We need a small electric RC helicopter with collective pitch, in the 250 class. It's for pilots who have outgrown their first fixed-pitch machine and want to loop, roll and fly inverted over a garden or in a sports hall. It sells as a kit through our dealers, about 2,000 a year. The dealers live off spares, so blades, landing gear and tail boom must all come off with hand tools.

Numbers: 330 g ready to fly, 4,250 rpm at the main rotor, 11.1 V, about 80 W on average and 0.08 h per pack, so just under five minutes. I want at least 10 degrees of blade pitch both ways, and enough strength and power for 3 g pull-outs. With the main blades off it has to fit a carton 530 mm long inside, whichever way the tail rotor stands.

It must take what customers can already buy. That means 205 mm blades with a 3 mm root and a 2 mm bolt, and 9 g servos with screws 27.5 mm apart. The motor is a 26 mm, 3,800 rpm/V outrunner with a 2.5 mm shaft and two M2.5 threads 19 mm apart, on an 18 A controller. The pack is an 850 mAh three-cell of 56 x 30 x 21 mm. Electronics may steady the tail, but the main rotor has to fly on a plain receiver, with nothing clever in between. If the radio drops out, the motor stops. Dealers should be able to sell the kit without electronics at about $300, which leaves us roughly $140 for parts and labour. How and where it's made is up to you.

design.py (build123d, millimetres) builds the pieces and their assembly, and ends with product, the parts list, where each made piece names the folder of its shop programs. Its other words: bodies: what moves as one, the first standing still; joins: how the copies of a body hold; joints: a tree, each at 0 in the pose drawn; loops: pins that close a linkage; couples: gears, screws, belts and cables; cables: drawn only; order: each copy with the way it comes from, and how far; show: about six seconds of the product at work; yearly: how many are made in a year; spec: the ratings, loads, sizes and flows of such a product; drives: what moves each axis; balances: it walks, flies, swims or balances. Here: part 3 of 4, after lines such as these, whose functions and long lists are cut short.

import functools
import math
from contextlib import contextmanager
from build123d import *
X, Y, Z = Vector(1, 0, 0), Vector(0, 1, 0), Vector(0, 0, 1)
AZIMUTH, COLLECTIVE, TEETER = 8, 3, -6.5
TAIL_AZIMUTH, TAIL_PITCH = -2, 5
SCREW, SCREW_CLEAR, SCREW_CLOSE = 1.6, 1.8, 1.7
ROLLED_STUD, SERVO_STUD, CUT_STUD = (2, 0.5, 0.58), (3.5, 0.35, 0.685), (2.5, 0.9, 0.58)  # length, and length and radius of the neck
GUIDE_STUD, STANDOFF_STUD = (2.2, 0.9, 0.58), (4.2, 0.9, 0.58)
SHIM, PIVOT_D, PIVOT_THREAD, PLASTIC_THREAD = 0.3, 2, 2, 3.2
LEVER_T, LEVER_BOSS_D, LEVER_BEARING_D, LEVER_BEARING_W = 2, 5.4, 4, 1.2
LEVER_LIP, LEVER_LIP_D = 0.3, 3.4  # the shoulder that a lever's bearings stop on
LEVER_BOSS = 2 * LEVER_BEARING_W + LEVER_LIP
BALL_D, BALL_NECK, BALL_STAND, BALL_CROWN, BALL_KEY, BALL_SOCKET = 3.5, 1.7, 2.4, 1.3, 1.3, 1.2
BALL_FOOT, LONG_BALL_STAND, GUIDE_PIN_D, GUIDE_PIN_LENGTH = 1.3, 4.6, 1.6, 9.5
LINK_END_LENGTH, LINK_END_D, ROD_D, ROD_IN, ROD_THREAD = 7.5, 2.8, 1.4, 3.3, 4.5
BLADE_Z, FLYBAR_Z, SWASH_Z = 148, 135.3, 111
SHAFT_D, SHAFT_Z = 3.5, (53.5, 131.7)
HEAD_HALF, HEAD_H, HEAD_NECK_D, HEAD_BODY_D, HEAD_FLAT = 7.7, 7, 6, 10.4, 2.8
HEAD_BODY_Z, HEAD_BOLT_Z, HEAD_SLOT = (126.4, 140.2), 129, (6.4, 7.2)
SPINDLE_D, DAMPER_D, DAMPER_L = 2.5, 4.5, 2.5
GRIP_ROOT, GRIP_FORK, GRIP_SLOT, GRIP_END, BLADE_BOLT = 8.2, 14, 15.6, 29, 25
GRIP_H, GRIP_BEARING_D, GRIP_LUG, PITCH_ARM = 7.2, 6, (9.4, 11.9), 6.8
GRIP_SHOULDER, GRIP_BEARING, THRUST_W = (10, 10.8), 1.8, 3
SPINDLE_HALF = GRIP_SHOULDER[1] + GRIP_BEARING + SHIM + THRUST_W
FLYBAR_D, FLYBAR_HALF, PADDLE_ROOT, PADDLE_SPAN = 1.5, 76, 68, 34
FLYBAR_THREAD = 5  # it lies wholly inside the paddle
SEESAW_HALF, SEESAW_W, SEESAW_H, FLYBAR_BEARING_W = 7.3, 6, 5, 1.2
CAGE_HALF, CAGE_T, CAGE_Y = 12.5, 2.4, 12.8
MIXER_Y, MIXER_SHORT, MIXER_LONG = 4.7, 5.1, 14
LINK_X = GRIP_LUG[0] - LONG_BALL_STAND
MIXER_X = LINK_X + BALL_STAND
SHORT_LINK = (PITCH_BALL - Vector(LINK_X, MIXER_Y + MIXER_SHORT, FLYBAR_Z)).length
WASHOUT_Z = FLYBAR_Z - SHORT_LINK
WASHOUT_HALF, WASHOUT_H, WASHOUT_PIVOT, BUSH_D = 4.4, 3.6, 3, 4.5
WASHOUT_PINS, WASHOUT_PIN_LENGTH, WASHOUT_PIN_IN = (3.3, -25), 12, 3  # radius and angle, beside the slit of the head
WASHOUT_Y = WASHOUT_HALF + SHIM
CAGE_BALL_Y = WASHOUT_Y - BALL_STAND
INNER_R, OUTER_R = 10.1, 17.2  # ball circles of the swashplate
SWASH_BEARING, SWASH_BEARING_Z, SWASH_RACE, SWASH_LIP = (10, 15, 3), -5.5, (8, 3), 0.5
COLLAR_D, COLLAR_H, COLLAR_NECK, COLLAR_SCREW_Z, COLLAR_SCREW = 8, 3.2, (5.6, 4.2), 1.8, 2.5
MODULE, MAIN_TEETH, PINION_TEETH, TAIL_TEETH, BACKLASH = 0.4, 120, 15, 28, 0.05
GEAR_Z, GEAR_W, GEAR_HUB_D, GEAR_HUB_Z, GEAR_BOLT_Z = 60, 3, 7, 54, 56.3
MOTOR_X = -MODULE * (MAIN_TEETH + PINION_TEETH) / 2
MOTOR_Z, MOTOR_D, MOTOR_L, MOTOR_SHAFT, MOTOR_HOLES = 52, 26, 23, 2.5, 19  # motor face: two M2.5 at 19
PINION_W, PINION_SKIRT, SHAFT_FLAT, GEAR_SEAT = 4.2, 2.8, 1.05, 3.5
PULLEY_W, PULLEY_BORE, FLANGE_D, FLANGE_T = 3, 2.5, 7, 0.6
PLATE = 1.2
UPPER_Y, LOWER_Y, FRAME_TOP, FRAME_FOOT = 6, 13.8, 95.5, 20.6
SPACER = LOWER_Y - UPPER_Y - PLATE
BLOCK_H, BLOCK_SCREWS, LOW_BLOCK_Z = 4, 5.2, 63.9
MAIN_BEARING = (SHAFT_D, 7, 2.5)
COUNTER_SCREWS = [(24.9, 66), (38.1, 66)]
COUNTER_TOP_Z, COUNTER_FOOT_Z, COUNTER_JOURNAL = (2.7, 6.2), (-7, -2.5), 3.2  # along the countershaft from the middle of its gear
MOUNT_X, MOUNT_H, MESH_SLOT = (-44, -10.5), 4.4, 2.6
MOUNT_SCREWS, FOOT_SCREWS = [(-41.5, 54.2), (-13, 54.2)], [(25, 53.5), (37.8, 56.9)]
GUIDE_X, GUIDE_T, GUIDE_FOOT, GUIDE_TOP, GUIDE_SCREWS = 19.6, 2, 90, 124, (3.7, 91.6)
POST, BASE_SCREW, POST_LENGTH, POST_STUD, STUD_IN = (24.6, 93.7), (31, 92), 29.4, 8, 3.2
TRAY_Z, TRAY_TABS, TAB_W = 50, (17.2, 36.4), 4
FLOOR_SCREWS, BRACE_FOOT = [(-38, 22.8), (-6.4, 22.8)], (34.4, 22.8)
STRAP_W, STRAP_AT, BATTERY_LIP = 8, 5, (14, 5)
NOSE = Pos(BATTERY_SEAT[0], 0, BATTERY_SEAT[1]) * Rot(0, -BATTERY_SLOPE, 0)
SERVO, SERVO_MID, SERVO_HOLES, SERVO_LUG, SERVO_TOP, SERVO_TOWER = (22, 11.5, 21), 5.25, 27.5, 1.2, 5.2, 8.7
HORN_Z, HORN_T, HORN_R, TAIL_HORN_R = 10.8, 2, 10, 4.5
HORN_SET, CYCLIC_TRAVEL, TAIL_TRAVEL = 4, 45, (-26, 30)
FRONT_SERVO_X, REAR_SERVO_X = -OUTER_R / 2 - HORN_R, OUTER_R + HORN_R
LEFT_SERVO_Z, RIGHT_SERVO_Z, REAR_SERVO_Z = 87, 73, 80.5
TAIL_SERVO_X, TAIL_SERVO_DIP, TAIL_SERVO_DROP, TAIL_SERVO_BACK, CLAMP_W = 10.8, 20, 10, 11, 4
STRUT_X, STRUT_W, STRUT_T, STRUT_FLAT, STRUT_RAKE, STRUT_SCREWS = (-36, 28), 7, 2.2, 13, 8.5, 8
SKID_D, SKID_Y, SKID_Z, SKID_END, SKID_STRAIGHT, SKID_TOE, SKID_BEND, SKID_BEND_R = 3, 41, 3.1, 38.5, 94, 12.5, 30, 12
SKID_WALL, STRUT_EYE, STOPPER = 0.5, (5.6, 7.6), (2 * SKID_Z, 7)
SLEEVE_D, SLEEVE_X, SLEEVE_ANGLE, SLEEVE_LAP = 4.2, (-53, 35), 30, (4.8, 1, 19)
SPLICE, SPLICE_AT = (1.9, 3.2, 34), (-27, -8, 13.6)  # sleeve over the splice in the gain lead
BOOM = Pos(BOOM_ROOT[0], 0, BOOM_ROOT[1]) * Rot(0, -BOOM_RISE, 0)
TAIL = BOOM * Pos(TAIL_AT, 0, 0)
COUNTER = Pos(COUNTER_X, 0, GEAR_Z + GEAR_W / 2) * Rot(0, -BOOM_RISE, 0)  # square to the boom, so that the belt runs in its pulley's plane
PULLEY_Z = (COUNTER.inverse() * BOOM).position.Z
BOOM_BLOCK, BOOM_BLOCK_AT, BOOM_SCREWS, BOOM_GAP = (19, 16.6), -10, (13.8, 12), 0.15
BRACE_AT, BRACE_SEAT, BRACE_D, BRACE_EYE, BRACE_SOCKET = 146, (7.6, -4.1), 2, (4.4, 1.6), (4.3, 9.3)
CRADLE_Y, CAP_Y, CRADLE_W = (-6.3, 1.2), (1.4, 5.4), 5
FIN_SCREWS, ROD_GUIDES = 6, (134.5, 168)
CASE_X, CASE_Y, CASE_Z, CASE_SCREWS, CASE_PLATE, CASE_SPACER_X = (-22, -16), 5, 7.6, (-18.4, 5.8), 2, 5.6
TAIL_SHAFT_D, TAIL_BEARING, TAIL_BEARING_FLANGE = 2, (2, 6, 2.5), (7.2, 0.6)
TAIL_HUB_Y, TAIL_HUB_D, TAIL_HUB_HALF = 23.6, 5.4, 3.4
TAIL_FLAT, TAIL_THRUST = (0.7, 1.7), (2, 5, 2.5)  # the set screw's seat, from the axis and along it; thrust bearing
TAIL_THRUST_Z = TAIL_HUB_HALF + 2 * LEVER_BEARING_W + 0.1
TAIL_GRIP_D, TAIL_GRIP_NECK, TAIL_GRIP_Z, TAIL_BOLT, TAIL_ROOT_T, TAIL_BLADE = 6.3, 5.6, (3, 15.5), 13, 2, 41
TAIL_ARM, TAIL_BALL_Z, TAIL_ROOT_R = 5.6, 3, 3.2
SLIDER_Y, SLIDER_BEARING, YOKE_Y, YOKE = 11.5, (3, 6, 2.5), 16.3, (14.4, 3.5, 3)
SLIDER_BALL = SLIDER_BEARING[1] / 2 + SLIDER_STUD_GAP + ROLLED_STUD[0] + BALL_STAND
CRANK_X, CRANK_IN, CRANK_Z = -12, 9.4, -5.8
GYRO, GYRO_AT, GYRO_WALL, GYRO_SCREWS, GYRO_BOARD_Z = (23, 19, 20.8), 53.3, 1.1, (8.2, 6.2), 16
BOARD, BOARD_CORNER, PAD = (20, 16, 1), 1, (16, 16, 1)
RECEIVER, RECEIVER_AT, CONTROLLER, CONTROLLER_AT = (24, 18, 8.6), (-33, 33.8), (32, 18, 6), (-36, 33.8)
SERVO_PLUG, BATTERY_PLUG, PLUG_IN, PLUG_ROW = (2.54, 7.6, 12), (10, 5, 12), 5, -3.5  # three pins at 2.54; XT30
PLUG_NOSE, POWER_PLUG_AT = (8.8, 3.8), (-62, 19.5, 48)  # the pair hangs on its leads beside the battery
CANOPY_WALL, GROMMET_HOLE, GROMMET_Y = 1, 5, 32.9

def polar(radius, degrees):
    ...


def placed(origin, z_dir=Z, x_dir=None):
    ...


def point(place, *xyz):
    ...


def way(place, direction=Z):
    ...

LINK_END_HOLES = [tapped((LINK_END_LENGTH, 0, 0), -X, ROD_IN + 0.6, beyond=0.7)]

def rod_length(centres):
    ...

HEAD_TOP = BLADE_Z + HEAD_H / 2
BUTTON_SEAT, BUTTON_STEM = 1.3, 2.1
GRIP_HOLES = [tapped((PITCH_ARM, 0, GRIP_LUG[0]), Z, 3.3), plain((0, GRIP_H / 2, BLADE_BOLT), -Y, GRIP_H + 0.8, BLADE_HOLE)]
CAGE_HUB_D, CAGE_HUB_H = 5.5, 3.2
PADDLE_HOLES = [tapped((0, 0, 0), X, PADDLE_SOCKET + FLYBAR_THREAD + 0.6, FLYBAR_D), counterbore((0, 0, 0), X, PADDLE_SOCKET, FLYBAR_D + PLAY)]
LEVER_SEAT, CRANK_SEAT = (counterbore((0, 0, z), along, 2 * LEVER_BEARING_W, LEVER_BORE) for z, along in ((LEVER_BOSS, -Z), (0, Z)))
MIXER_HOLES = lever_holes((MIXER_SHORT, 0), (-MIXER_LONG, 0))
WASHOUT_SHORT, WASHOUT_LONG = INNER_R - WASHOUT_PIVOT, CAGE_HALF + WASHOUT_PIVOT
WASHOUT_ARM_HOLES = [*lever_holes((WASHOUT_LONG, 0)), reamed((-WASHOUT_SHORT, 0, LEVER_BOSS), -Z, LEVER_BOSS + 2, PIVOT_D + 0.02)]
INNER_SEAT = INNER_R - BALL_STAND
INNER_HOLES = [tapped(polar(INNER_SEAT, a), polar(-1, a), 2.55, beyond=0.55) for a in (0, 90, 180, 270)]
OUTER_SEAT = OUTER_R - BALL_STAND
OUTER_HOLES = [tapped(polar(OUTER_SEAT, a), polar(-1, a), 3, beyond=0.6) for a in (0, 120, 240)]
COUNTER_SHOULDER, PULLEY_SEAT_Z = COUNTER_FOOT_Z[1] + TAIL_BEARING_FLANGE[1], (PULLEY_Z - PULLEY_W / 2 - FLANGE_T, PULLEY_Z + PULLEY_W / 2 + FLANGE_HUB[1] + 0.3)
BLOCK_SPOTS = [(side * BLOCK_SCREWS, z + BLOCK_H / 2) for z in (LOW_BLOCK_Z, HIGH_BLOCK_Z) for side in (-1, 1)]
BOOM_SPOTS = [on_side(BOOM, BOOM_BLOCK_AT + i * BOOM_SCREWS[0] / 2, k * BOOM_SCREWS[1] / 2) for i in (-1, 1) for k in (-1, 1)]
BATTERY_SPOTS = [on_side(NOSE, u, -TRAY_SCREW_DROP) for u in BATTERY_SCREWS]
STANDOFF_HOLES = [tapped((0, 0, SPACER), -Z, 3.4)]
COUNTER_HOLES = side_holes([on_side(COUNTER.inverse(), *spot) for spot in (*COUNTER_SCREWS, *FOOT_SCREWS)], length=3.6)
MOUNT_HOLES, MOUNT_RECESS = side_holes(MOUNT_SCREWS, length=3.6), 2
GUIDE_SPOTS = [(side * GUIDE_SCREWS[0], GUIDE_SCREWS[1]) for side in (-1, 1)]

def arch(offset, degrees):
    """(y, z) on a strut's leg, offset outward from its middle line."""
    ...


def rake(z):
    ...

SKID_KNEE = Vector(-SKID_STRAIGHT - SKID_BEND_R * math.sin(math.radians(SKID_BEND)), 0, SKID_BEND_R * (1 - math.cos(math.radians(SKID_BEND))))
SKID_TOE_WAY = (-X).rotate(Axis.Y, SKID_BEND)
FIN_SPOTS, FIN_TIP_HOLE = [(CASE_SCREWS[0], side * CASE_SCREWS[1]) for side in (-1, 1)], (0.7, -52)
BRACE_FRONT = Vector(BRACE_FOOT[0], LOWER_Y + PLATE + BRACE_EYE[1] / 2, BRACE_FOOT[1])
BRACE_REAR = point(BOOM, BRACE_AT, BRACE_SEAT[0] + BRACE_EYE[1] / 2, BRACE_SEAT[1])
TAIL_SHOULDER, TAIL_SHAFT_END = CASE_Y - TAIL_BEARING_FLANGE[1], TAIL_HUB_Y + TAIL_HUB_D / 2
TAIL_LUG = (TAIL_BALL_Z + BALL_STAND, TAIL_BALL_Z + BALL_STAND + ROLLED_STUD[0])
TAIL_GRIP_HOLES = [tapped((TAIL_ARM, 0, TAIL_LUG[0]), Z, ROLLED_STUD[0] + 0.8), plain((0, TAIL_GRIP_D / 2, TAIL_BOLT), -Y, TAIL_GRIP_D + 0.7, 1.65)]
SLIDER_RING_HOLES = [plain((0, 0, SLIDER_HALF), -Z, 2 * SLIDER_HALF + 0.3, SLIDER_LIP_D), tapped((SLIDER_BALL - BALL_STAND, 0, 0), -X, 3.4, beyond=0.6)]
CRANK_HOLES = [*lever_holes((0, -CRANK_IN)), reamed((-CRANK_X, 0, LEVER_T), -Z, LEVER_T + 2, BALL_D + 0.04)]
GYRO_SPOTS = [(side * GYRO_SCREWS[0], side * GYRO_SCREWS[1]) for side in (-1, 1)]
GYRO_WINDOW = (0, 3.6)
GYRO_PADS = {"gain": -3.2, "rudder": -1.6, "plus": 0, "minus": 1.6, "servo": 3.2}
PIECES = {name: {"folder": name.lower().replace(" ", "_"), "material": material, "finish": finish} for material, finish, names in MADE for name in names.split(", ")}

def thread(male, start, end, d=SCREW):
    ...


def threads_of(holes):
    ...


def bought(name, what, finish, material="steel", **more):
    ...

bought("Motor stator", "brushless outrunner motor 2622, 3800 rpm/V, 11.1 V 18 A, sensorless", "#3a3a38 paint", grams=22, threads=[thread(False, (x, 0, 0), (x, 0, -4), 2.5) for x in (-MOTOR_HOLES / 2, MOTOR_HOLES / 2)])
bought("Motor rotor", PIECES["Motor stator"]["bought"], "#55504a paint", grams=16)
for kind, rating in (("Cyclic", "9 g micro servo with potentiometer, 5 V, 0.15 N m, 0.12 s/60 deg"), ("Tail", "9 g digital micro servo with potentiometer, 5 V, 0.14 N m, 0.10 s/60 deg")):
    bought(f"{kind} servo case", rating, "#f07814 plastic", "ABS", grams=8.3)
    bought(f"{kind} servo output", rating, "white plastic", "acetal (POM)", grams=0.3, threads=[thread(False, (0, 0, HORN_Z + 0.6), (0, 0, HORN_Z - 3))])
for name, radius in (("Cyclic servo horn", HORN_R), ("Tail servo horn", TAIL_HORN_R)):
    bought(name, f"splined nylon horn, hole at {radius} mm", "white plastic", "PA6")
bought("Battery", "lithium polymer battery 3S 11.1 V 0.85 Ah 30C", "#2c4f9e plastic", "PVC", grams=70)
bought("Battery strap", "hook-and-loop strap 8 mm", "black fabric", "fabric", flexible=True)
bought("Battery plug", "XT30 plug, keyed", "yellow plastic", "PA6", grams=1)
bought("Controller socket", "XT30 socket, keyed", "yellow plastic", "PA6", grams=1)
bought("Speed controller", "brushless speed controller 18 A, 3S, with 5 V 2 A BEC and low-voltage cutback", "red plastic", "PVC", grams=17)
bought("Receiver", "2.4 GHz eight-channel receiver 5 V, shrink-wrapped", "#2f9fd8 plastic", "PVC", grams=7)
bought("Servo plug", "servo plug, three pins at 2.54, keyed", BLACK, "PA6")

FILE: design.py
bought("Foam tape", "double-sided foam tape 1 mm", "black foam", "foam")
bought("Grommet", "rubber grommet for a 5 mm hole", "black rubber", "rubber")
bought("Antenna sleeve", "heat-shrink tube 5.0/2.5", "#e0424a plastic", "PVC", flexible=True)
bought("Splice sleeve", "heat-shrink tube 3.2/1.6", "#e3c62c plastic", "PVC", flexible=True)
bought("Cable tie", "nylon cable tie 2 mm", "#ece8d8 plastic", "PA6", flexible=True)
bought("Tail belt", "toothed belt GT 1.5 mm pitch, 2.5 wide, 372 teeth", "black rubber", "rubber")
bought("Brace rod", "pultruded carbon rod 2 mm, cut to length", "#232426 plastic", "carbon fibre", grams=0.85)
bought("Guide pin", f"ISO2338 1x{WASHOUT_PIN_LENGTH}", "steel")
bought("Lever shim", "shim washer 2 x 2.6 x 0.6", "brass", "brass")
bought("Pivot shim", "shim washer 2 x 2.6 x 0.3", "brass", "brass")
bought("Spindle washer", "washer 1.7 x 4 x 0.3", "steel")
bought("Thrust spacer", "shim washer 4.9 x 5.9 x 0.3", "brass", "brass")
bought("Thrust bearing housing race", "thrust ball bearing F2.5-6M, 2.5 x 6 x 3", "steel")
bought("Thrust bearing shaft race", "thrust ball bearing F2.5-6M, 2.5 x 6 x 3", "steel")
for race in ("housing", "shaft"):
    bought(f"Tail thrust bearing {race} race", "thrust ball bearing {:g} x {:g} x {:g}".format(*TAIL_THRUST), "steel")
bought("Swash ball", "spherical plain bearing 3.5 x 8 x 4.6", "steel")  # like the belt and the tail's thrust bearings, a size of the model trade
bought("Swash race", "spherical plain bearing 3.5 x 8 x 4.6", "steel")
bought("Nut M1.6", "ISO4032 M1.6", "steel")
bought("Blade bolt, thread lock", "socket collar screw M2 x 9, plain for 6.8", "blackened steel", threads=[thread(True, (0, 0, -6.8), (0, 0, -9), 2)])
bought("Collar screw, thread lock", "socket collar screw M1.6 x 8, plain for 5.2", "blackened steel", threads=[thread(True, (0, 0, -5.2), (0, 0, -8))])
bought("Post stud, thread lock", f"ISO4026 M1.6x{POST_STUD}", "blackened steel")
bought("Nut M2", "ISO4032 M2", "blackened steel")

BEARINGS = {"Main": MAIN_BEARING, "Grip": (SPINDLE_D, GRIP_BEARING_D, GRIP_BEARING), "Lever": (PIVOT_D, LEVER_BEARING_D, LEVER_BEARING_W), "Flybar": (FLYBAR_D, LEVER_BEARING_D, FLYBAR_BEARING_W), "Swash": SWASH_BEARING,
            "Flanged": (*TAIL_BEARING, TAIL_BEARING_FLANGE), "Slider": SLIDER_BEARING}
BEARING_TYPES = {"Main": "shielded", "Grip": "open 682X", "Lever": "open 672", "Flybar": "open 681X", "Swash": "open 6700", "Flanged": "flanged shielded MF62ZZ", "Slider": "shielded MR63ZZ"}
for kind, size in BEARINGS.items():
    for ring in ("inner", "outer"):
        bought(f"{kind} bearing {ring} ring", "{} ball bearing {:g} x {:g} x {:g}".format(BEARING_TYPES[kind], *size[:3]), "steel")


# ---------------------------------------------------------------- Putting it together, in the fitter's order

PLACES, BODIES, JOINS, JOINTS, LOOPS, STEPS = {}, {"frame": []}, [], [], [], [[]]
PATCH = "nylon patch"


def copy_of(name, body, place):
    PLACES.setdefault(name, []).append(place)
    BODIES.setdefault(body, []).append(copy := f"{name}-{len(PLACES[name])}")
    return copy


def step(put, come, travel, **how):
    """come: the way that it comes from, or a list of straight moves from its place outward."""
    path = {"path": come} if isinstance(come, list) else {"from": come, "travel": travel} if come and STEPS[-1] else {}
    STEPS[-1].append({"put": put, **path, **how})


def fit(name, body, place, come=None, travel=30, join=None, **how):
    """One copy and its step; it comes in along its own z unless told otherwise."""
    copy = copy_of(name, body, place)
    step([copy], None if "in_place" in how else come or way(place), travel, **how)
    if join:
        JOINS.append([copy, *join])
    return copy


@contextmanager
def group(name, come, travel=60):
    """What is fitted inside is built aside, and then goes in as one."""
    STEPS.append([])
    yield
    steps = STEPS.pop()
    STEPS[-1].append({"group": name, "steps": steps})
    started = any("put" in s for s in STEPS[-1])
    step([f"@{name}"], come if started else None, travel)


def joint(moves, kind, on, at, axis, name=None, **more):
    JOINTS.append({"name": name or moves, "type": kind, "on": on, "moves": moves, "at": at, "axis": axis, **more})


def screw(length, body, place, d=SCREW, lock="thread lock", **how):
    """In plastics, where thread lock does not cure, and next to ABS, which it cracks, a screw has a nylon patch."""
    name = f"Screw M{d:g}x{length}, {lock}"
    bought(name, f"ISO4762 M{d:g}x{length}", "blackened steel")
    return fit(name, body, place, **{"travel": length + 4, **how})


def shoulder_screw(shoulder, body, place, length=PIVOT_THREAD, lock="thread lock", **how):
    name = f"Shoulder screw {shoulder}, {lock}"
    bought(name, f"shoulder screw 2 x {shoulder}, M1.6 x {length}", "blackened steel", threads=[thread(True, (0, 0, -shoulder), (0, 0, -shoulder - length))])
    return fit(name, body, place, **{"travel": shoulder + 6, **how})


def set_screw(body, place):
    bought("Set screw, thread lock", "ISO4026 M1.6x2", "blackened steel")
    return fit("Set screw, thread lock", body, place, travel=6)


def bolt(length, grip, body, place, **how):
    """A screw through `grip` of work, and its nut."""
    screw(length, body, place, **how)
    fit("Nut M1.6", body, place * Pos(0, 0, -grip) * Rot(180, 0, 0), travel=6)


def collar_bolt(grip, body, place):
    """The same with a plain shank, where the bolt carries shear."""
    fit("Collar screw, thread lock", body, place, travel=12)
    fit("Nut M1.6", body, place * Pos(0, 0, -grip) * Rot(180, 0, 0), travel=6)


def bearing(kind, place, inner_body, outer_body, seat, come=None, travel=12, tight_on=None):
    """Bonded into its seat."""
    rings = [copy_of(f"{kind} bearing inner ring", inner_body, place), copy_of(f"{kind} bearing outer ring", outer_body, place)]
    step(rings, come or way(place), travel)
    JOINS.append([rings[1], seat, "glue"])
    if tight_on:
        JOINS.append([rings[0], tight_on, "press"])
    return rings


def lever(name, body, parent, place, balls, seat=LEVER_SEAT):
    """A lever with its two bearings and its balls, which stand on its face z = 0."""
    arm, mouth = fit(name, body, place), place * placed(seat["at"], -Vector(seat["along"]))
    for depth in (2, 1):
        bearing("Lever", mouth * Pos(0, 0, -depth * LEVER_BEARING_W), parent, body, arm)
    for spot in balls:
        fit("Link ball", body, place * placed(spot, -Z), travel=8)


def eye(centre, toward, axis):
    """A link's eye on a ball: x toward the link's other end, z as near the ball's axis as that allows."""
    along = (toward - centre).normalized()
    return placed(centre, axis - along * axis.dot(along), along)


RODS = {}


def rod(body, kind, first, second, travel=30):
    """first, second: the (body, centre, axis) of the two balls."""
    a, b = first[1], second[1]
    length, along = RODS.setdefault(kind, rod_length((b - a).length)), (b - a).normalized()
    fit(kind, body, placed((a + b - along * length) / 2, along), travel=travel)


def rod_ends(body, first, second):
    for (_, here, axis), (_, there, _) in ((first, second), (second, first)):
        fit("Link end", body, eye(here, there, axis), (here - there).normalized(), 8)


def ball_joints(body, first, second):
    joint(body, "ball", *first)
    LOOPS.append({"between": [body, second[0]], "type": "ball", "at": second[1], "axis": second[2]})


def link(body, kind, first, second, come):
    """A ball link, made up on the bench and snapped on."""
    if kind == "Short link":
        fit(kind, body, eye(first[1], second[1], first[2]), come, 8)
    else:
        with group(body, come, 12):
            rod(body, kind, first, second)
            rod_ends(body, first, second)
    ball_joints(body, first, second)


def ball_on(body, place, stand=BALL_STAND):
    return (body, point(place, 0, 0, stand), way(place))


def servo(kind, body, place, come):
    step([copy_of(f"{kind} servo case", "frame", place), copy_of(f"{kind} servo output", body, place)], come, 45)


def horn(kind, body, place, turn, travel, inward=False):
    """Horn, ball, nut and screw on a servo; gives the ball."""
    arm, radius = place * Rot(0, 0, turn), HORN_R if kind == "Cyclic" else TAIL_HORN_R
    seat = arm * (placed((radius, 0, HORN_Z), -Z, Y) if inward else placed((radius, 0, HORN_Z + HORN_T), Z, Y))
    with group(body, way(place), 15):
        fit(f"{kind} servo horn", body, arm, join=(BODIES[body][0], "press"))  # a spline, drawn plain
        fit("Servo ball", body, seat, travel=8)
        fit("Nut M1.6", body, seat * Pos(0, 0, -HORN_T) * Rot(180, 0, 0), travel=6)
    screw(4, body, place * Pos(0, 0, HORN_Z + HORN_T), lock=PATCH)
    joint(body, "hinge", "frame", place.position, way(place), range=list(travel))
    return ball_on(body, seat)


def cyclic_horn(name, place, turn, inward):
    """The range is the servo's own; the transmitter's mix keeps the three within 11 degrees of collective and 12 of tilt"""
    lift = HORN_LIFTS[name] * HORN_SET
    HORN_BALLS[name] = horn("Cyclic", f"{name} servo", place, turn + lift, (-CYCLIC_TRAVEL - lift, CYCLIC_TRAVEL - lift), inward)


def plate_at(y):
    """A side plate whose face z = 0 is its right one."""
    return placed((0, y, 0), -Y, X)


def side_screws(length, spots, y, **how):
    for x, z in spots:
        screw(length, "frame", placed((x, y, z), Y if y > 0 else -Y), **how)


UPPER_FACE, LOWER_FACE = UPPER_Y + PLATE, LOWER_Y + PLATE
LUGS = [SERVO_MID + side * SERVO_HOLES / 2 for side in (-1, 1)]
LEFT_SERVO = placed((FRONT_SERVO_X, -UPPER_FACE, LEFT_SERVO_Z), -Y, -X)
RIGHT_SERVO = placed((FRONT_SERVO_X, UPPER_FACE, RIGHT_SERVO_Z), Y, -X)
REAR_SERVO = placed((REAR_SERVO_X, -UPPER_FACE - SPACER - SERVO_LUG, REAR_SERVO_Z), Y, -X)  # on spacers, so that its link runs clear of its case
ROTOR = Rot(0, 0, AZIMUTH)
HALVES = {"a": ROTOR, "b": ROTOR * Rot(0, 0, 180)}

HORN_BALLS, HORN_LIFTS = {}, {"left": 1, "elevator": 1, "right": -1}  # the turn that raises each ball

# Upper frames, with servos and bearing blocks
fit("Upper frame", "frame", plate_at(-UPPER_Y))
servo("Cyclic", "left servo", LEFT_SERVO, -Y)
for x in LUGS:
    fit("Frame spacer", "frame", REAR_SERVO * Pos(x, 0, SERVO_LUG), -Y, 10)
servo("Cyclic", "elevator servo", REAR_SERVO, -Y)
for x in LUGS:
    bolt(4, SERVO_LUG + PLATE, "frame", LEFT_SERVO * Pos(x, 0, SERVO_LUG), lock=PATCH)
    bolt(12, SERVO_LUG + SPACER + PLATE, "frame", REAR_SERVO * placed((x, 0, 0), -Z, X), lock=PATCH)
cyclic_horn("left", LEFT_SERVO, 180, inward=True)
cyclic_horn("elevator", REAR_SERVO, 0, inward=False)
for name, place in (("lower", placed((0, 0, LOW_BLOCK_Z), -Z, X)), ("upper", Pos(0, 0, FRAME_TOP))):
    with group(f"{name} bearing block", Y, 30):
        block = fit("Bearing block", "frame", place)
        bearing("Main", place * Pos(0, 0, -MAIN_BEARING[2]), "rotor", "frame", block)
side_screws(4, BLOCK_SPOTS, -UPPER_FACE)
with group("right upper frame", Y):
    fit("Upper frame", "frame", plate_at(UPPER_FACE))
    servo("Cyclic", "right servo", RIGHT_SERVO, Y)
    for x in LUGS:
        bolt(4, SERVO_LUG + PLATE, "frame", RIGHT_SERVO * Pos(x, 0, SERVO_LUG), lock=PATCH)
    cyclic_horn("right", RIGHT_SERVO, 180, inward=True)
side_screws(4, BLOCK_SPOTS, UPPER_FACE)

# Main shaft and gear
fit("Main gear", "rotor", ROTOR * Pos(0, 0, GEAR_Z), -Y, 70)
fit("Main shaft", "rotor", ROTOR, Z, 60, ("Main bearing inner ring-2", "press"))
bolt(10, GEAR_HUB_D - 0.1, "rotor", ROTOR * placed((0, 0.05 - GEAR_HUB_D / 2, GEAR_BOLT_Z), -Y))
COLLAR = ROTOR * Pos(0, 0, FRAME_TOP) * Rot(0, 0, -45)
fit("Shaft collar", "rotor", COLLAR, Z, 45)
screw(COLLAR_SCREW, "rotor", COLLAR * placed((SHAFT_D / 2 + COLLAR_SCREW, 0, COLLAR_SCREW_Z), X))
joint("rotor", "hinge", "frame", (0, 0, FRAME_TOP), -Z, "main rotor")

# Countershaft, with the tail drive gear and the front pulley
COUNTERSHAFT = COUNTER * Rot(0, 0, 180 / TAIL_TEETH - AZIMUTH * MAIN_TEETH / TAIL_TEETH)
with group("countershaft", X):
    block = fit("Countershaft block", "frame", COUNTER)
    lower, _ = bearing("Flanged", COUNTERSHAFT * placed((0, 0, COUNTER_SHOULDER), -Z), "countershaft", "frame", block, [way(COUNTER) * 2.2, way(COUNTER, X) * -12])
    gear = fit("Tail drive gear", "countershaft", COUNTERSHAFT, -way(COUNTER, X), 15)
    shaft = fit("Countershaft", "countershaft", COUNTERSHAFT, travel=15, join=(gear, "press"))
    JOINS.append([lower, shaft, "press"])
    bearing("Slider", COUNTERSHAFT * Pos(0, 0, COUNTER_JOURNAL), "countershaft", "frame", block)
    fit("Pulley", "countershaft", COUNTERSHAFT * Pos(0, 0, PULLEY_Z), travel=10, join=(shaft, "press"))
    fit("Pulley flange", "countershaft", COUNTERSHAFT * Pos(0, 0, PULLEY_Z + PULLEY_W / 2), travel=10, join=(shaft, "press"))
for side in (-1, 1):
    side_screws(4, COUNTER_SCREWS, side * UPPER_FACE)
joint("countershaft", "hinge", "frame", COUNTER.position, way(COUNTER))

# Motor
MOTOR, MESH = Pos(MOTOR_X, 0, MOTOR_Z), Rot(0, 0, 180 / PINION_TEETH - AZIMUTH * MAIN_TEETH / PINION_TEETH)
PINION = Pos(MOTOR_X, 0, GEAR_Z - 0.6) * MESH
with group("motor", -Z):
    step([copy_of("Motor stator", "frame", MOTOR), copy_of("Motor rotor", "motor", MOTOR * MESH)], None, 0)
    fit("Pinion", "motor", PINION, Z, 12)
    set_screw("motor", PINION * placed((SHAFT_FLAT + 2, 0, -PINION_SKIRT / 2), X))
    fit("Motor mount", "frame", Location(), Z, 20)
    for side in (-1, 1):
        screw(6, "frame", MOTOR * Pos(side * MOTOR_HOLES / 2, 0, MOUNT_H - MOUNT_RECESS), 2.5)
for side in (-1, 1):
    for x, z in (*MOUNT_SCREWS, *FOOT_SCREWS):
        fit("Frame standoff", "frame", placed((x, side * UPPER_FACE, z), side * Y, X), travel=8)
joint("motor", "hinge", "frame", MOTOR.position, Z)

# Lower frames and trays
GYRO_PLACE = placed((GYRO_AT, GYRO[2] / 2, TRAY_Z - PAD[2] - GYRO[1] / 2), -Y, X)
for side in (-1, 1):
    fit("Lower frame", "frame", plate_at(LOWER_FACE if side > 0 else -LOWER_Y), side * Y)
    side_screws(4, [*MOUNT_SCREWS, *FOOT_SCREWS], side * LOWER_FACE)
    if side < 0:
        fit("Gyro tray", "frame", Pos(0, 0, TRAY_Z), Y, 40)
        fit("Bottom plate", "frame", Pos(0, 0, FRAME_FOOT), Y, 40)
        fit("Battery tray", "frame", NOSE, -way(NOSE, X), 60)
    side_screws(5, [*FLOOR_SCREWS, *BATTERY_SPOTS], side * LOWER_FACE, lock=PATCH)

JOINS += [["Gyro tray-1", f"Lower frame-{k}", "glue"] for k in (1, 2)]

# Gyro
with group("gyro", X, 40):
    gyro = fit("Gyro case", "frame", GYRO_PLACE)
    fit("Gyro board", "frame", GYRO_PLACE * Pos(0, 0, GYRO_BOARD_Z))
    fit("Gyro lid", "frame", GYRO_PLACE * Pos(0, 0, GYRO[2]))
    for spot in GYRO_SPOTS:
        screw(10, "frame", GYRO_PLACE * Pos(*spot, GYRO[2] + GYRO_WALL), lock=PATCH)
    pad = fit("Foam tape", "frame", Pos(GYRO_AT, 0, TRAY_Z - PAD[2]), join=(gyro, "glue"))
JOINS.append([pad, "Gyro tray-1", "glue"])

# Landing gear
STRUTS = []
for x in STRUT_X:
    STRUTS.append(fit("Landing strut", "frame", Pos(x, 0, 0), -Z))
    for side in (-1, 1):
        screw(6, "frame", placed((x, side * STRUT_SCREWS, FRAME_FOOT - STRUT_T), -Z), lock=PATCH)
for side in (-1, 1):
    end = Pos(SKID_END, side * SKID_Y, SKID_Z)
    stoppers = [placed((x - STRUT_RAKE + k * STRUT_EYE[1] / 2, side * SKID_Y, SKID_Z), k * X) for x, k in zip(STRUT_X, (-1, 1))]
    with group(f"skid {side + 1}", -X, 100):
        skid = fit("Skid", "frame", end)
        fit("Skid cap", "frame", end * placed(SKID_KNEE + SKID_TOE_WAY * SKID_TOE, SKID_TOE_WAY), travel=8, join=(skid, "press"))
        fit("Skid stopper", "frame", stoppers[0], X, 100, (skid, "press"))
    JOINS += [[skid, strut, "press"] for strut in STRUTS]
    fit("Skid stopper", "frame", stoppers[1], join=(skid, "press"))
    fit("Skid cap", "frame", end * placed((0, 0, 0), X), travel=8, join=(skid, "press"))

# Tail unit on the boom
TAIL_ROTOR = TAIL * placed((0, 0, 0), Y, X) * Rot(0, 0, TAIL_AZIMUTH)  # z along the tail shaft, -y along the upper blade
SLIDER = TAIL * placed((0, SLIDER_Y, 0), Y, -Z)
CRANK = TAIL * Pos(CRANK_X, SLIDER_Y, CRANK_Z - LEVER_BOSS)
SERVO_SIDE = Rot(TAIL_SERVO_DIP, 0, 0)
TAIL_SERVO = BOOM * SERVO_SIDE * placed((TAIL_SERVO_X, TAIL_SERVO_BACK + SERVO_LUG, -TAIL_SERVO_DROP), -Y, X)
with group("boom", way(BOOM, X), 80):
    boom = fit("Tail boom", "frame", TAIL * placed((CASE_X[1], 0, 0), X))
    for x in ROD_GUIDES[::-1]:
        fit("Pushrod guide", "frame", BOOM * Rot(10, 0, 0) * placed((x, 0, 0), X, -Z), -way(BOOM, X), 210, (boom, "clamp"))
    for x in LUGS[::-1]:
        fit("Servo clamp", "frame", BOOM * SERVO_SIDE * placed((TAIL_SERVO_X + x, 0, 0), X, -Y), -way(BOOM, X), 70, (boom, "clamp"))
    for side in (-1, 1):
        fit("Boom block", "frame", BOOM * placed((BOOM_BLOCK_AT, side * UPPER_Y, 0), -side * Y, X), side * Y, 15, (boom, "clamp"))
for x, z in BOOM_SPOTS[:2]:  # left slack, with the boom pushed in, until the belt is on
    bolt(16, 2 * UPPER_FACE, "frame", placed((x, -UPPER_FACE, z), -Y))
fit("Tail case", "frame", TAIL * placed((0, 0, 0), X, Y), join=(boom, "clamp"))
with group("right tail plate", Y, 20):
    plate = fit("Right tail plate", "frame", TAIL * plate_at(CASE_Y + CASE_PLATE))
    bearing("Flanged", TAIL_ROTOR * Pos(0, 0, TAIL_SHOULDER), "tail rotor", "frame", plate, -Y)
with group("tail shaft", -Y, 45):
    shaft = fit("Tail shaft", "tail rotor", TAIL_ROTOR)
    fit("Pulley", "tail rotor", TAIL_ROTOR, -Y, 15, (shaft, "press"))
    fit("Pulley flange", "tail rotor", TAIL_ROTOR * Pos(0, 0, PULLEY_W / 2), Y, 30, (shaft, "press"))
fit("Tail belt", "frame", COUNTER * Pos(0, 0, PULLEY_Z), in_place="threaded")  # through the boom, and over the free ends of both shafts
fit("Tail spacer", "frame", TAIL * placed((CASE_SPACER_X, CASE_Y, 0), -Y), travel=15)
with group("left tail plate", -Y, 20):
    plate = fit("Left tail plate", "frame", TAIL * plate_at(-CASE_Y))
    bearing("Flanged", TAIL_ROTOR * placed((0, 0, -TAIL_SHOULDER), -Z), "tail rotor", "frame", plate, Y, tight_on=shaft)
screw(14, "frame", TAIL * placed((CASE_SPACER_X, -CASE_Y - CASE_PLATE, 0), -Y))
fit("Vertical fin", "frame", TAIL * plate_at(-CASE_Y - CASE_PLATE))
for x, z in FIN_SPOTS:
    screw(16, "frame", TAIL * placed((x, -CASE_Y - CASE_PLATE - PLATE, z), -Y))
for x, z in BOOM_SPOTS[2:]:  # the boom is drawn back to tension the belt, and all four are tightened
    bolt(16, 2 * UPPER_FACE, "frame", placed((x, -UPPER_FACE, z), -Y))
joint("tail rotor", "hinge", "frame", TAIL.position, Y)

# Tail pitch: slider, hub and grips
with group("slider", Y, 25):
    sleeve = fit("Slider sleeve", "tail slider", TAIL_ROTOR)
    with group("slider ring", Y, 15):
        ring = fit("Slider ring", "slider ring", SLIDER)
        bearing("Slider", SLIDER * Pos(0, 0, -SLIDER_BEARING[2] / 2), "tail slider", "slider ring", ring)
        fit("Link ball", "slider ring", SLIDER * placed((SLIDER_BALL - BALL_STAND, 0, 0), X), travel=8)
    fit("Pitch yoke", "tail slider", TAIL_ROTOR * Pos(0, 0, YOKE_Y), Y, 15, (sleeve, "glue"))
joint("tail slider", "slide", "tail rotor", SLIDER.position, Y)
joint("slider ring", "hinge", "tail slider", SLIDER.position, Y)
with group("tail rotor", Y, 15):
    fit("Tail hub", "tail rotor", TAIL_ROTOR * placed((0, 0, TAIL_HUB_Y), -Y, X))
    for half, turn in (("a", 0), ("b", 180)):
        body, arm = f"tail grip {half}", TAIL_ROTOR * Rot(0, 0, turn) * placed((0, 0, TAIL_HUB_Y), -Y, X)
        grip = arm * Rot(0, 0, -TAIL_PITCH)
        seat = fit("Tail grip", body, grip, travel=10)
        for z in (0, LEVER_BEARING_W):
            bearing("Lever", grip * Pos(0, 0, TAIL_HUB_HALF + z), "tail rotor", body, seat, travel=15)
        races = grip * Pos(0, 0, TAIL_THRUST_Z), grip * Pos(0, 0, TAIL_THRUST_Z + TAIL_THRUST[2] / 2 + 0.05)
        step([copy_of("Tail thrust bearing housing race", body, races[0]), copy_of("Tail thrust bearing shaft race", "tail rotor", races[1])], way(grip), 15)
        shoulder_screw(5, "tail rotor", arm * Pos(0, 0, TAIL_THRUST_Z + TAIL_THRUST[2]), travel=16)
        fit("Link ball", body, grip * placed((TAIL_ARM, 0, TAIL_LUG[0]), -Z), travel=8)
        fit("Tail blade", body, grip * placed((0, 0, TAIL_BOLT), Y, Z), way(grip), 12)
        collar_bolt(TAIL_GRIP_D, body, grip * placed((0, -TAIL_GRIP_D / 2, TAIL_BOLT), -Y))
        joint(body, "hinge", "tail rotor", point(arm, 0, 0, TAIL_HUB_HALF + 1), way(arm))
set_screw("tail rotor", TAIL_ROTOR * placed((TAIL_FLAT[0] + 2, 0, TAIL_HUB_Y), X))
for half, turn in (("a", 0), ("b", 180)):
    body, arm = f"tail link {half}", TAIL_ROTOR * Rot(0, 0, turn) * placed((0, 0, TAIL_HUB_Y), -Y, X)
    ball, pin = point(arm * Rot(0, 0, -TAIL_PITCH), TAIL_ARM, 0, TAIL_BALL_Z), point(TAIL_ROTOR * Rot(0, 0, turn), TAIL_ARM, -TAIL_BALL_Z, YOKE_Y)
    fit("Tail link", body, eye(ball, pin, way(arm)), [-way(arm) * 0.02, way(arm, X) * 10])
    shoulder_screw(2.5, "tail slider", placed(pin + way(arm) * 1.25, way(arm)))
    joint(body, "hinge", "tail slider", pin, way(arm))
    LOOPS.append({"between": [body, f"tail grip {half}"], "type": "ball", "at": ball, "axis": way(arm)})

# Horizontal fin, tail servo, pushrod, bellcrank and braces
for name, come in (("Brace clamp", -way(BOOM)), ("Brace cap", way(BOOM))):
    fit(name, "frame", BOOM * placed((BRACE_AT, 0, 0), X, Y), come, 15, join=(boom, "clamp"))
fit("Horizontal fin", "frame", BOOM * Pos(BRACE_AT, 0, CAP_Y[1]))
for side in (-1, 1):
    screw(8, "frame", BOOM * Pos(BRACE_AT, side * FIN_SCREWS, CAP_Y[1] + PLATE))
servo("Tail", "tail servo", TAIL_SERVO, -way(TAIL_SERVO))
for x in LUGS:
    screw(10, "frame", TAIL_SERVO * placed((x, 0, 0), -Z), lock=PATCH)
TAIL_HORN_BALL = horn("Tail", "tail servo", TAIL_SERVO, -90, TAIL_TRAVEL)
CRANK_BALL = ball_on("bellcrank", CRANK * placed((0, -CRANK_IN, 0), -Z))
rod("tail pushrod", "Tail pushrod", TAIL_HORN_BALL, CRANK_BALL, 230)
fit("Lever shim", "frame", CRANK * Pos(0, 0, LEVER_BOSS - LEVER_LIP), -way(CRANK), 8)
with group("bellcrank", -way(CRANK), 12):
    lever("Bellcrank", "bellcrank", "frame", CRANK, [(0, -CRANK_IN, 0)], CRANK_SEAT)
shoulder_screw(3.1, "frame", CRANK * placed((0, 0, -0.1), -Z))
joint("bellcrank", "hinge", "frame", CRANK.position, way(CRANK))
LOOPS.append({"between": ["bellcrank", "slider ring"], "type": "slot", "at": point(SLIDER, SLIDER_BALL, 0, 0), "along": way(CRANK)})
rod_ends("tail pushrod", TAIL_HORN_BALL, CRANK_BALL)
ball_joints("tail pushrod", TAIL_HORN_BALL, CRANK_BALL)
for side in (-1, 1):
    front, rear = (Vector(p.X, side * p.Y, p.Z) for p in (BRACE_FRONT, BRACE_REAR))
    along = (rear - front).normalized()
    across = side * Y - along * along.dot(side * Y)
    with group(f"brace {side + 1}", side * Y, 15):
        brace = fit("Brace rod", "frame", placed(front, along))
        fit("Brace end", "frame", placed(front, along, across), -along, 10, (brace, "glue"))
        fit("Brace end", "frame", placed(rear, -along, -across), along, 10, (brace, "glue"))
    for length, end, lock in ((6, front, PATCH), (4, rear, "thread lock")):
        screw(length, "frame", placed(end + side * Y * BRACE_EYE[1] / 2, side * Y), lock=lock)

# Swashplate, servo links and guide
SWASH = Pos(0, 0, SWASH_Z)
OUTER_SEATS = {name: SWASH * placed(polar(OUTER_SEAT, a), polar(1, a)) for name, a in (("elevator", 0), ("right", 120), ("left", 240))}
INNER_SEATS = {a: ROTOR * SWASH * placed(polar(INNER_SEAT, a), polar(1, a)) for a in (0, 90, 180, 270)}
with group("swashplate", Z, 60):
    inner = fit("Swash inner ring", "swash inner", ROTOR * SWASH)
    step([copy_of("Swash ball", "swash ball", SWASH), copy_of("Swash race", "swash inner", SWASH)], Z, 10)
    JOINS.append(["Swash race-1", inner, "glue"])
    for seat in INNER_SEATS.values():
        fit("Link ball", "swash inner", seat, travel=8)
    with group("swash outer ring", -Z, 15):
        outer = fit("Swash outer ring", "swash outer", SWASH)
        turning, _ = bearing("Swash", SWASH * Pos(0, 0, SWASH_BEARING_Z), "swash inner", "swash outer", outer)
    JOINS.append([turning, inner, "glue"])
    for name, seat in OUTER_SEATS.items():
        fit("Guide ball" if name == "elevator" else "Link ball", "swash outer", seat, travel=8)
    link("elevator link", "Elevator rod", HORN_BALLS["elevator"], ball_on("swash outer", OUTER_SEATS["elevator"]), X)
joint("swash ball", "slide", "rotor", SWASH.position, Z, "collective")
joint("swash inner", "ball", "swash ball", SWASH.position, Z, "cyclic")
joint("swash outer", "hinge", "swash inner", point(SWASH, 0, 0, SWASH_BEARING_Z), Z)
for name, kind, come in (("left", "Short rod", -Y), ("right", "Long rod", Y)):
    link(f"{name} link", kind, HORN_BALLS[name], ball_on("swash outer", OUTER_SEATS[name]), come)
with group("swash guide", X, 50):
    fit("Guide base", "frame", Location())
    fit("Swash guide", "frame", placed((GUIDE_X, 0, 0), X, Y), -X)
    for y, z in GUIDE_SPOTS:
        screw(6, "frame", placed((GUIDE_X, y, z), -X))
for side in (-1, 1):
    side_screws(4, [BASE_SCREW], side * UPPER_FACE)
    fit("Post stud, thread lock", "frame", placed((POST[0], side * (UPPER_Y - STUD_IN + POST_STUD), POST[1]), side * Y), travel=10)
    fit("Canopy post", "frame", placed((POST[0], side * UPPER_FACE, POST[1]), side * Y), travel=10)
LOOPS.append({"between": ["frame", "swash outer"], "type": "slot", "at": (0.5, 0, SWASH_Z), "axis": X, "along": Z})

# Washout
with group("washout", Z, 30):
    base = fit("Washout base", "washout", ROTOR * Pos(0, 0, WASHOUT_Z))
    fit("Washout bush", "washout", ROTOR * Pos(0, 0, WASHOUT_Z), -Z, 10, (base, "glue"))
    for half, turn in HALVES.items():
        body, arm = f"washout arm {half}", turn * placed((-WASHOUT_PIVOT, -WASHOUT_Y, WASHOUT_Z), -Y, X)
        ball, pin = point(turn, -INNER_R, 0, SWASH_Z), point(turn, -INNER_R, 0, WASHOUT_Z)
        fit("Lever shim", "washout", arm * Pos(0, 0, -SHIM), travel=6)
        with group(body, way(arm), 20):
            lever("Washout arm", body, "washout", arm, [(WASHOUT_LONG, 0, 0)])
            fit("Washout link", f"washout link {half}", eye(ball, pin, way(turn, -X)) * Rot(180, 0, 0), -way(arm), 10)
            shoulder_screw(2.8, f"washout link {half}", arm * Pos(-WASHOUT_SHORT, 0, LEVER_BOSS), PLASTIC_THREAD, PATCH)
        shoulder_screw(3.1, "washout", arm * Pos(0, 0, LEVER_BOSS + 0.1))
        joint(body, "hinge", "washout", point(arm, 0, 0, 1), way(arm))
        joint(f"washout link {half}", "hinge", body, point(arm, -WASHOUT_SHORT, 0, 1), way(arm))
        LOOPS.append({"between": [f"washout link {half}", "swash inner"], "type": "ball", "at": ball, "axis": way(turn, -X)})
joint("washout", "slide", "rotor", (0, 0, WASHOUT_Z), Z)

# Rotor head


def swung(place, ball, other, length):
    """The lever at `place`, turned about its z until its ball lies `length` from the other end of its link."""
    miss = lambda angle: (point(place * Rot(0, 0, angle), *ball) - other).length - length
    low, high = -30, 30
    for _ in range(40):
        mid = (low + high) / 2
        low, high = (mid, high) if miss(mid) * miss(low) > 0 else (low, mid)
    return place * Rot(0, 0, low)


SEESAW = ROTOR * Pos(0, 0, FLYBAR_Z) * Rot(TEETER, 0, 0)
SEESAW_HALVES = {"a": SEESAW, "b": SEESAW * Rot(0, 0, 180)}
CAGE = swung(SEESAW * Rot(-90, 0, 0), (CAGE_HALF, 0, -CAGE_BALL_Y), point(ROTOR, CAGE_HALF, -CAGE_BALL_Y, WASHOUT_Z), SHORT_LINK) * Rot(90, 0, 0)
CAGE_HALVES = {"a": CAGE, "b": CAGE * Rot(0, 0, 180)}
LONG_LINK = (Vector(LINK_X, MIXER_Y - MIXER_LONG, FLYBAR_Z) - Vector(0, -INNER_R, SWASH_Z)).length
MIXERS = {half: swung(SEESAW_HALVES[half] * placed((MIXER_X, MIXER_Y, 0), X, Y), (-MIXER_LONG, 0, -BALL_STAND), point(turn, 0, -INNER_R, SWASH_Z), LONG_LINK) for half, turn in HALVES.items()}
GRIPS = {half: swung(turn * placed((0, 0, BLADE_Z), X, Y), (PITCH_ARM, 0, LINK_X), point(MIXERS[half], MIXER_SHORT, 0, -BALL_STAND), SHORT_LINK) for half, turn in HALVES.items()}
CAGE_LINKS = {half: ((f"washout arm {half}", point(turn, CAGE_HALF, -CAGE_BALL_Y, WASHOUT_Z), way(turn, Y)), ("flybar", point(CAGE_HALVES[half], CAGE_HALF, -CAGE_BALL_Y, 0), way(CAGE_HALVES[half], Y)))
              for half, turn in HALVES.items()}
with group("rotor head", Z, 40):
    housing = fit("Head housing", "rotor", ROTOR, join=("Main shaft-1", "clamp"))
    for turn in HALVES.values():
        fit("Guide pin", "rotor", turn * Pos(polar(*WASHOUT_PINS)) * Pos(0, 0, HEAD_BODY_Z[0] + WASHOUT_PIN_IN - WASHOUT_PIN_LENGTH), -Z, 8, (housing, "glue"))
    seesaw = fit("Seesaw", "seesaw", SEESAW, way(SEESAW, Y))
    for turn in SEESAW_HALVES.values():
        pivot = turn * placed((SEESAW_W / 2, 0, 0), X)
        fit("Pivot shim", "seesaw", pivot, travel=6)
        bearing("Lever", pivot * Pos(0, 0, SHIM), "seesaw", "rotor", housing)
        shoulder_screw(1.5, "seesaw", pivot * Pos(0, 0, 1.5))
        bearing("Flybar", turn * placed((0, SEESAW_HALF - FLYBAR_BEARING_W, 0), Y), "flybar", "seesaw", seesaw)
    for half, mixer in MIXERS.items():
        fit("Lever spacer", "seesaw", mixer * Pos(0, 0, SEESAW_W / 2 - MIXER_X), travel=8)
        with group(f"mixing lever {half}", way(mixer), 12):
            lever("Mixing lever", f"mixing lever {half}", "seesaw", mixer, [(MIXER_SHORT, 0, 0), (-MIXER_LONG, 0, 0)])
        shoulder_screw(7, "seesaw", mixer * Pos(0, 0, LEVER_BOSS + 0.1))
        joint(f"mixing lever {half}", "hinge", "seesaw", point(mixer, 0, 0, 1), way(mixer))
    fit("Flybar", "flybar", SEESAW * placed((0, 0, 0), Y), travel=95)
    for turn in CAGE_HALVES.values():
        arm = turn * placed((0, -CAGE_Y, 0), -Y, X)
        fit("Flybar spacer", "flybar", turn * placed((0, -SEESAW_HALF, 0), -Y), travel=75)
        fit("Cage arm", "flybar", arm, travel=70)
        set_screw("flybar", arm * placed((0, FLYBAR_D / 2 + 2, CAGE_HUB_H / 2), Y))
    for half, turn in CAGE_HALVES.items():
        (_, low, axis), (_, high, _) = CAGE_LINKS[half]
        with group(f"cage bar {half}", way(turn, X), 10):  # the link's closed eye goes over the bar's end before the cage is shut
            fit("Cage bar", "flybar", turn * placed((CAGE_HALF, 0, 0), -Y))
            fit("Short link", f"cage link {half}", eye(low, high, axis), -way(turn, Y), 15)
        for side in (-1, 1):
            screw(4, "flybar", turn * placed((CAGE_HALF, side * (CAGE_Y + CAGE_T), 0), side * Y))
        fit("Paddle", "flybar", turn * placed((0, PADDLE_ROOT, 0), -Z, Y), way(turn, Y), 15, ("Flybar-1", "glue"))
    for turn in HALVES.values():
        fit("Damper", "rotor", turn * placed((HEAD_HALF - DAMPER_L, 0, BLADE_Z), X), travel=8, join=(housing, "press"))
    fit("Spindle", "rotor", ROTOR * placed((0, 0, BLADE_Z), X), travel=35)
    for half, grip in GRIPS.items():
        body, thrust = f"grip {half}", SPINDLE_HALF - THRUST_W
        fit("Damper washer", "rotor", grip * Pos(0, 0, HEAD_HALF), travel=12)
        with group(body, way(grip), 15):
            seat = fit("Main grip", body, grip)
            bearing("Grip", grip * Pos(0, 0, GRIP_ROOT), "rotor", body, seat, -way(grip))
            bearing("Grip", grip * Pos(0, 0, GRIP_SHOULDER[1]), "rotor", body, seat, travel=22)
            fit("Pitch ball", body, grip * placed((PITCH_ARM, 0, GRIP_LUG[0]), -Z), travel=8)
        fit("Thrust spacer", body, grip * Pos(0, 0, thrust - SHIM), travel=20)
        step([copy_of("Thrust bearing housing race", body, grip * Pos(0, 0, thrust)), copy_of("Thrust bearing shaft race", "rotor", grip * Pos(0, 0, SPINDLE_HALF - THRUST_W / 2 + 0.05))], way(grip), 20)
        fit("Spindle washer", "rotor", grip * Pos(0, 0, SPINDLE_HALF), travel=18)
        screw(4, "rotor", grip * Pos(0, 0, SPINDLE_HALF + SHIM), travel=20)
        joint(body, "hinge", "rotor", point(grip, 0, 0, GRIP_SHOULDER[0]), way(grip))
    fit("Head button", "rotor", ROTOR * Pos(0, 0, HEAD_TOP))
    screw(3, "rotor", ROTOR * Pos(0, 0, HEAD_TOP + BUTTON_SEAT))
collar_bolt(2 * HEAD_FLAT, "rotor", ROTOR * placed((0, -HEAD_FLAT, HEAD_BOLT_Z), -Y))
joint("seesaw", "hinge", "rotor", SEESAW.position, way(ROTOR, X), "flybar teeter", range=[-15 - TEETER, 15 - TEETER], holds_by="load")
joint("flybar", "hinge", "seesaw", SEESAW.position, way(SEESAW, Y), "flybar pitch")
for (half, turn), near in zip(HALVES.items(), (270, 90)):
    mixer = MIXERS[half]
    lever_balls = [ball_on(f"mixing lever {half}", mixer * placed((x, 0, 0), -Z)) for x in (MIXER_SHORT, -MIXER_LONG)]
    link(f"pitch link {half}", "Short link", lever_balls[0], ball_on(f"grip {half}", GRIPS[half] * placed((PITCH_ARM, 0, GRIP_LUG[0]), -Z), LONG_BALL_STAND), way(turn, Y))
    link(f"long link {half}", "Mixer rod", ball_on("swash inner", INNER_SEATS[near]), lever_balls[1], way(turn, -Y))
    ball_joints(f"cage link {half}", *CAGE_LINKS[half])

# Receiver, controller and battery
RECEIVER_PLACE = placed((RECEIVER_AT[0], -LOWER_FACE - PAD[2], RECEIVER_AT[1]), -Y, X)
CONTROLLER_PLACE = placed((CONTROLLER_AT[0], LOWER_FACE + PAD[2], CONTROLLER_AT[1]), Y, X)
for name, place, frame in (("Receiver", RECEIVER_PLACE, "Lower frame-1"), ("Speed controller", CONTROLLER_PLACE, "Lower frame-2")):
    pad = fit("Foam tape", "frame", place * Pos(0, 0, -PAD[2]), join=(frame, "glue"))
    fit(name, "frame", place, join=(pad, "glue"))
PLUGS = [RECEIVER_PLACE * placed((PLUG_ROW + (k - 2.5) * SERVO_PLUG[0], RECEIVER[1] / 2 - PLUG_IN, RECEIVER[2] / 2), Y, X) for k in range(6)]
for place in PLUGS:
    fit("Servo plug", "frame", place, [Z * (PLUG_IN + 0.5), -Y * 20], join=("Receiver-1", "press"))  # held by its contacts' friction
fit("Battery", "frame", NOSE, travel=30)
fit("Battery strap", "frame", NOSE * Pos(STRAP_AT, 0, 0), join=("Battery-1", "tie"), in_place="wound")  # closed by its hooks and loops
JOINS.append(["Battery strap-1", "Battery tray-1", "tie"])
POWER_SOCKET = Pos(POWER_PLUG_AT)
POWER_PLUG = POWER_SOCKET * Pos(0, 0, BATTERY_PLUG[2] - PLUG_IN)
socket = fit("Controller socket", "frame", POWER_SOCKET, Y, 20)
fit("Battery plug", "frame", POWER_PLUG, [Z * (PLUG_IN + 1), Y * 20], join=(socket, "press"))  # held by its contacts' friction
SLEEVE_Y, SLEEVE_Z = arch(-(STRUT_T + SLEEVE_D) / 2, SLEEVE_ANGLE)
sleeve = fit("Antenna sleeve", "frame", placed((SLEEVE_X[0], -SLEEVE_Y, SLEEVE_Z), X), -Z, 20)
for x, strut in zip(STRUT_X, STRUTS):
    y, z = arch(0, SLEEVE_ANGLE)
    tie = fit("Cable tie", "frame", Pos(x + rake(z), -y, z) * Rot(SLEEVE_ANGLE, 0, 0) * Rot(0, 0, -40) * Rot(90, 0, 0), join=(strut, "tie"), in_place="tied")
    JOINS.append([tie, sleeve, "tie"])

fit("Splice sleeve", "frame", placed(SPLICE_AT, X), in_place="threaded")

# Main blades and canopy
for half, grip in GRIPS.items():
    root = grip * placed((0, 0, BLADE_BOLT), -Y, Z)
    with group(f"main blade {half}", way(grip), 20):
        weight = fit("Blade weight", f"grip {half}", root)
        blade = fit("Main blade", f"grip {half}", root, join=(weight, "overmould"))
        fit("Blade bush", f"grip {half}", root, travel=8, join=(blade, "press"))
    for pad in (root, root * Rot(180, 0, 0)):  # pushed in along the blade, between root and cheek
        fit("Blade pad", f"grip {half}", pad, way(grip), 12)
    fit("Blade bolt, thread lock", f"grip {half}", grip * placed((0, GRIP_H / 2, BLADE_BOLT), Y), travel=14)
    fit("Nut M2", f"grip {half}", grip * placed((0, -GRIP_H / 2, BLADE_BOLT), -Y), travel=6)
canopy = fit("Canopy", "frame", Location(), -X, 170)
for side, post in zip((-1, 1), ("Canopy post-1", "Canopy post-2")):
    JOINS.append([fit("Grommet", "frame", placed((POST[0], side * GROMMET_Y, POST[1]), side * Y), travel=10, join=(canopy, "snap")), post, "snap"])

for name in ("Canopy", "Link end", "Short link", "Washout link", "Tail link", "Pushrod guide"):
    PIECES[name]["flexible"] = True  # the canopy's ears spring over their posts, each link's eye over its ball, and the guides over the boom

# Threads between made pieces; the studs of balls and standoffs take thread lock; a rod has right-hand threads at both ends, so that it keeps its link's length if it turns
for name, holes in (("Link end", LINK_END_HOLES), ("Main grip", GRIP_HOLES), ("Mixing lever", MIXER_HOLES), ("Washout arm", WASHOUT_ARM_HOLES), ("Swash inner ring", INNER_HOLES), ("Swash outer ring", OUTER_HOLES),
                    ("Paddle", PADDLE_HOLES), ("Tail grip", TAIL_GRIP_HOLES), ("Slider ring", SLIDER_RING_HOLES), ("Bellcrank", CRANK_HOLES), ("Motor mount", MOUNT_HOLES), ("Countershaft block", COUNTER_HOLES),
                    ("Frame standoff", STANDOFF_HOLES)):
    PIECES[name]["threads"] = threads_of(holes)
for name, (length, neck, _) in (("Link ball", ROLLED_STUD), ("Servo ball", SERVO_STUD), ("Pitch ball", CUT_STUD), ("Guide ball", GUIDE_STUD), ("Frame standoff", STANDOFF_STUD)):
    PIECES[name].setdefault("threads", []).append(thread(True, (0, 0, -neck), (0, 0, -length)))
for name, length in RODS.items():
    PIECES[name]["threads"] = [thread(True, (0, 0, 0), (0, 0, ROD_THREAD)), thread(True, (0, 0, length), (0, 0, length - ROD_THREAD))]
PIECES["Flybar"]["threads"] = [thread(True, (0, 0, side * FLYBAR_HALF), (0, 0, side * (FLYBAR_HALF - FLYBAR_THREAD)), FLYBAR_D) for side in (-1, 1)]


def lead(d, finish, *points):
    """A cable through its points; all of them lie on the frame, so none is bent in flight."""
    points = [Vector(p) for p in points]
    ways = [((points[min(k + 1, len(points) - 1)] - p).normalized() if k + 1 < len(points) else Vector()) + ((p - points[k - 1]).normalized() if k else Vector()) for k, p in enumerate(points)]
    return {"d": d, "finish": finish, "through": [["frame", p, w.normalized()] for p, w in zip(points, ways)]}


def to_plug(k, pin=0):
    return [point(PLUGS[k], 0, pin * SERVO_PLUG[0], SERVO_PLUG[2] + rise) for rise in (4, 0)]


def from_servo(place):
    return [point(place, SERVO_MID - SERVO[0] / 2 - out, 0, -11) for out in (0, 2)]


def from_gyro(pad, side):
    """From a pad of the board, out through the lid (1) or the floor (-1) of the case."""
    return [point(GYRO_PLACE, GYRO_PADS[pad], GYRO_WINDOW[1], z) for z in ((GYRO_BOARD_Z + BOARD[2], GYRO[2] + GYRO_WALL) if side > 0 else (GYRO_BOARD_Z, 0))]


# Supply rails and their loads (routes under the canopy:
#   11.1 V, 18 A: battery, XT30 plug and socket, speed controller; three phases to the motor, whose speed the controller reads from its back EMF
#   5 V, 2 A: the controller's BEC, by the throttle lead to the receiver's bus; from there to the three swashplate servos and the gyro,
#     and from the gyro to the tail servo; each servo has its own driver and potentiometer
#   3.3 V, 20 mA: the gyro's regulator, for its rate sensor and controller
#   The transmitter's throttle hold stops the motor, as does a lost signal; there is no stop button on board
# The throttle lead and each servo's have three cores (signal, plus, minus) and are drawn as one round cable
# The motor's and the tail servo's leads part at in-line plugs, which are drawn as plain cable
SERVO_LEAD, POWER_LEADS = "#c8501e plastic", ((-1, "red rubber"), (1, "black rubber"))
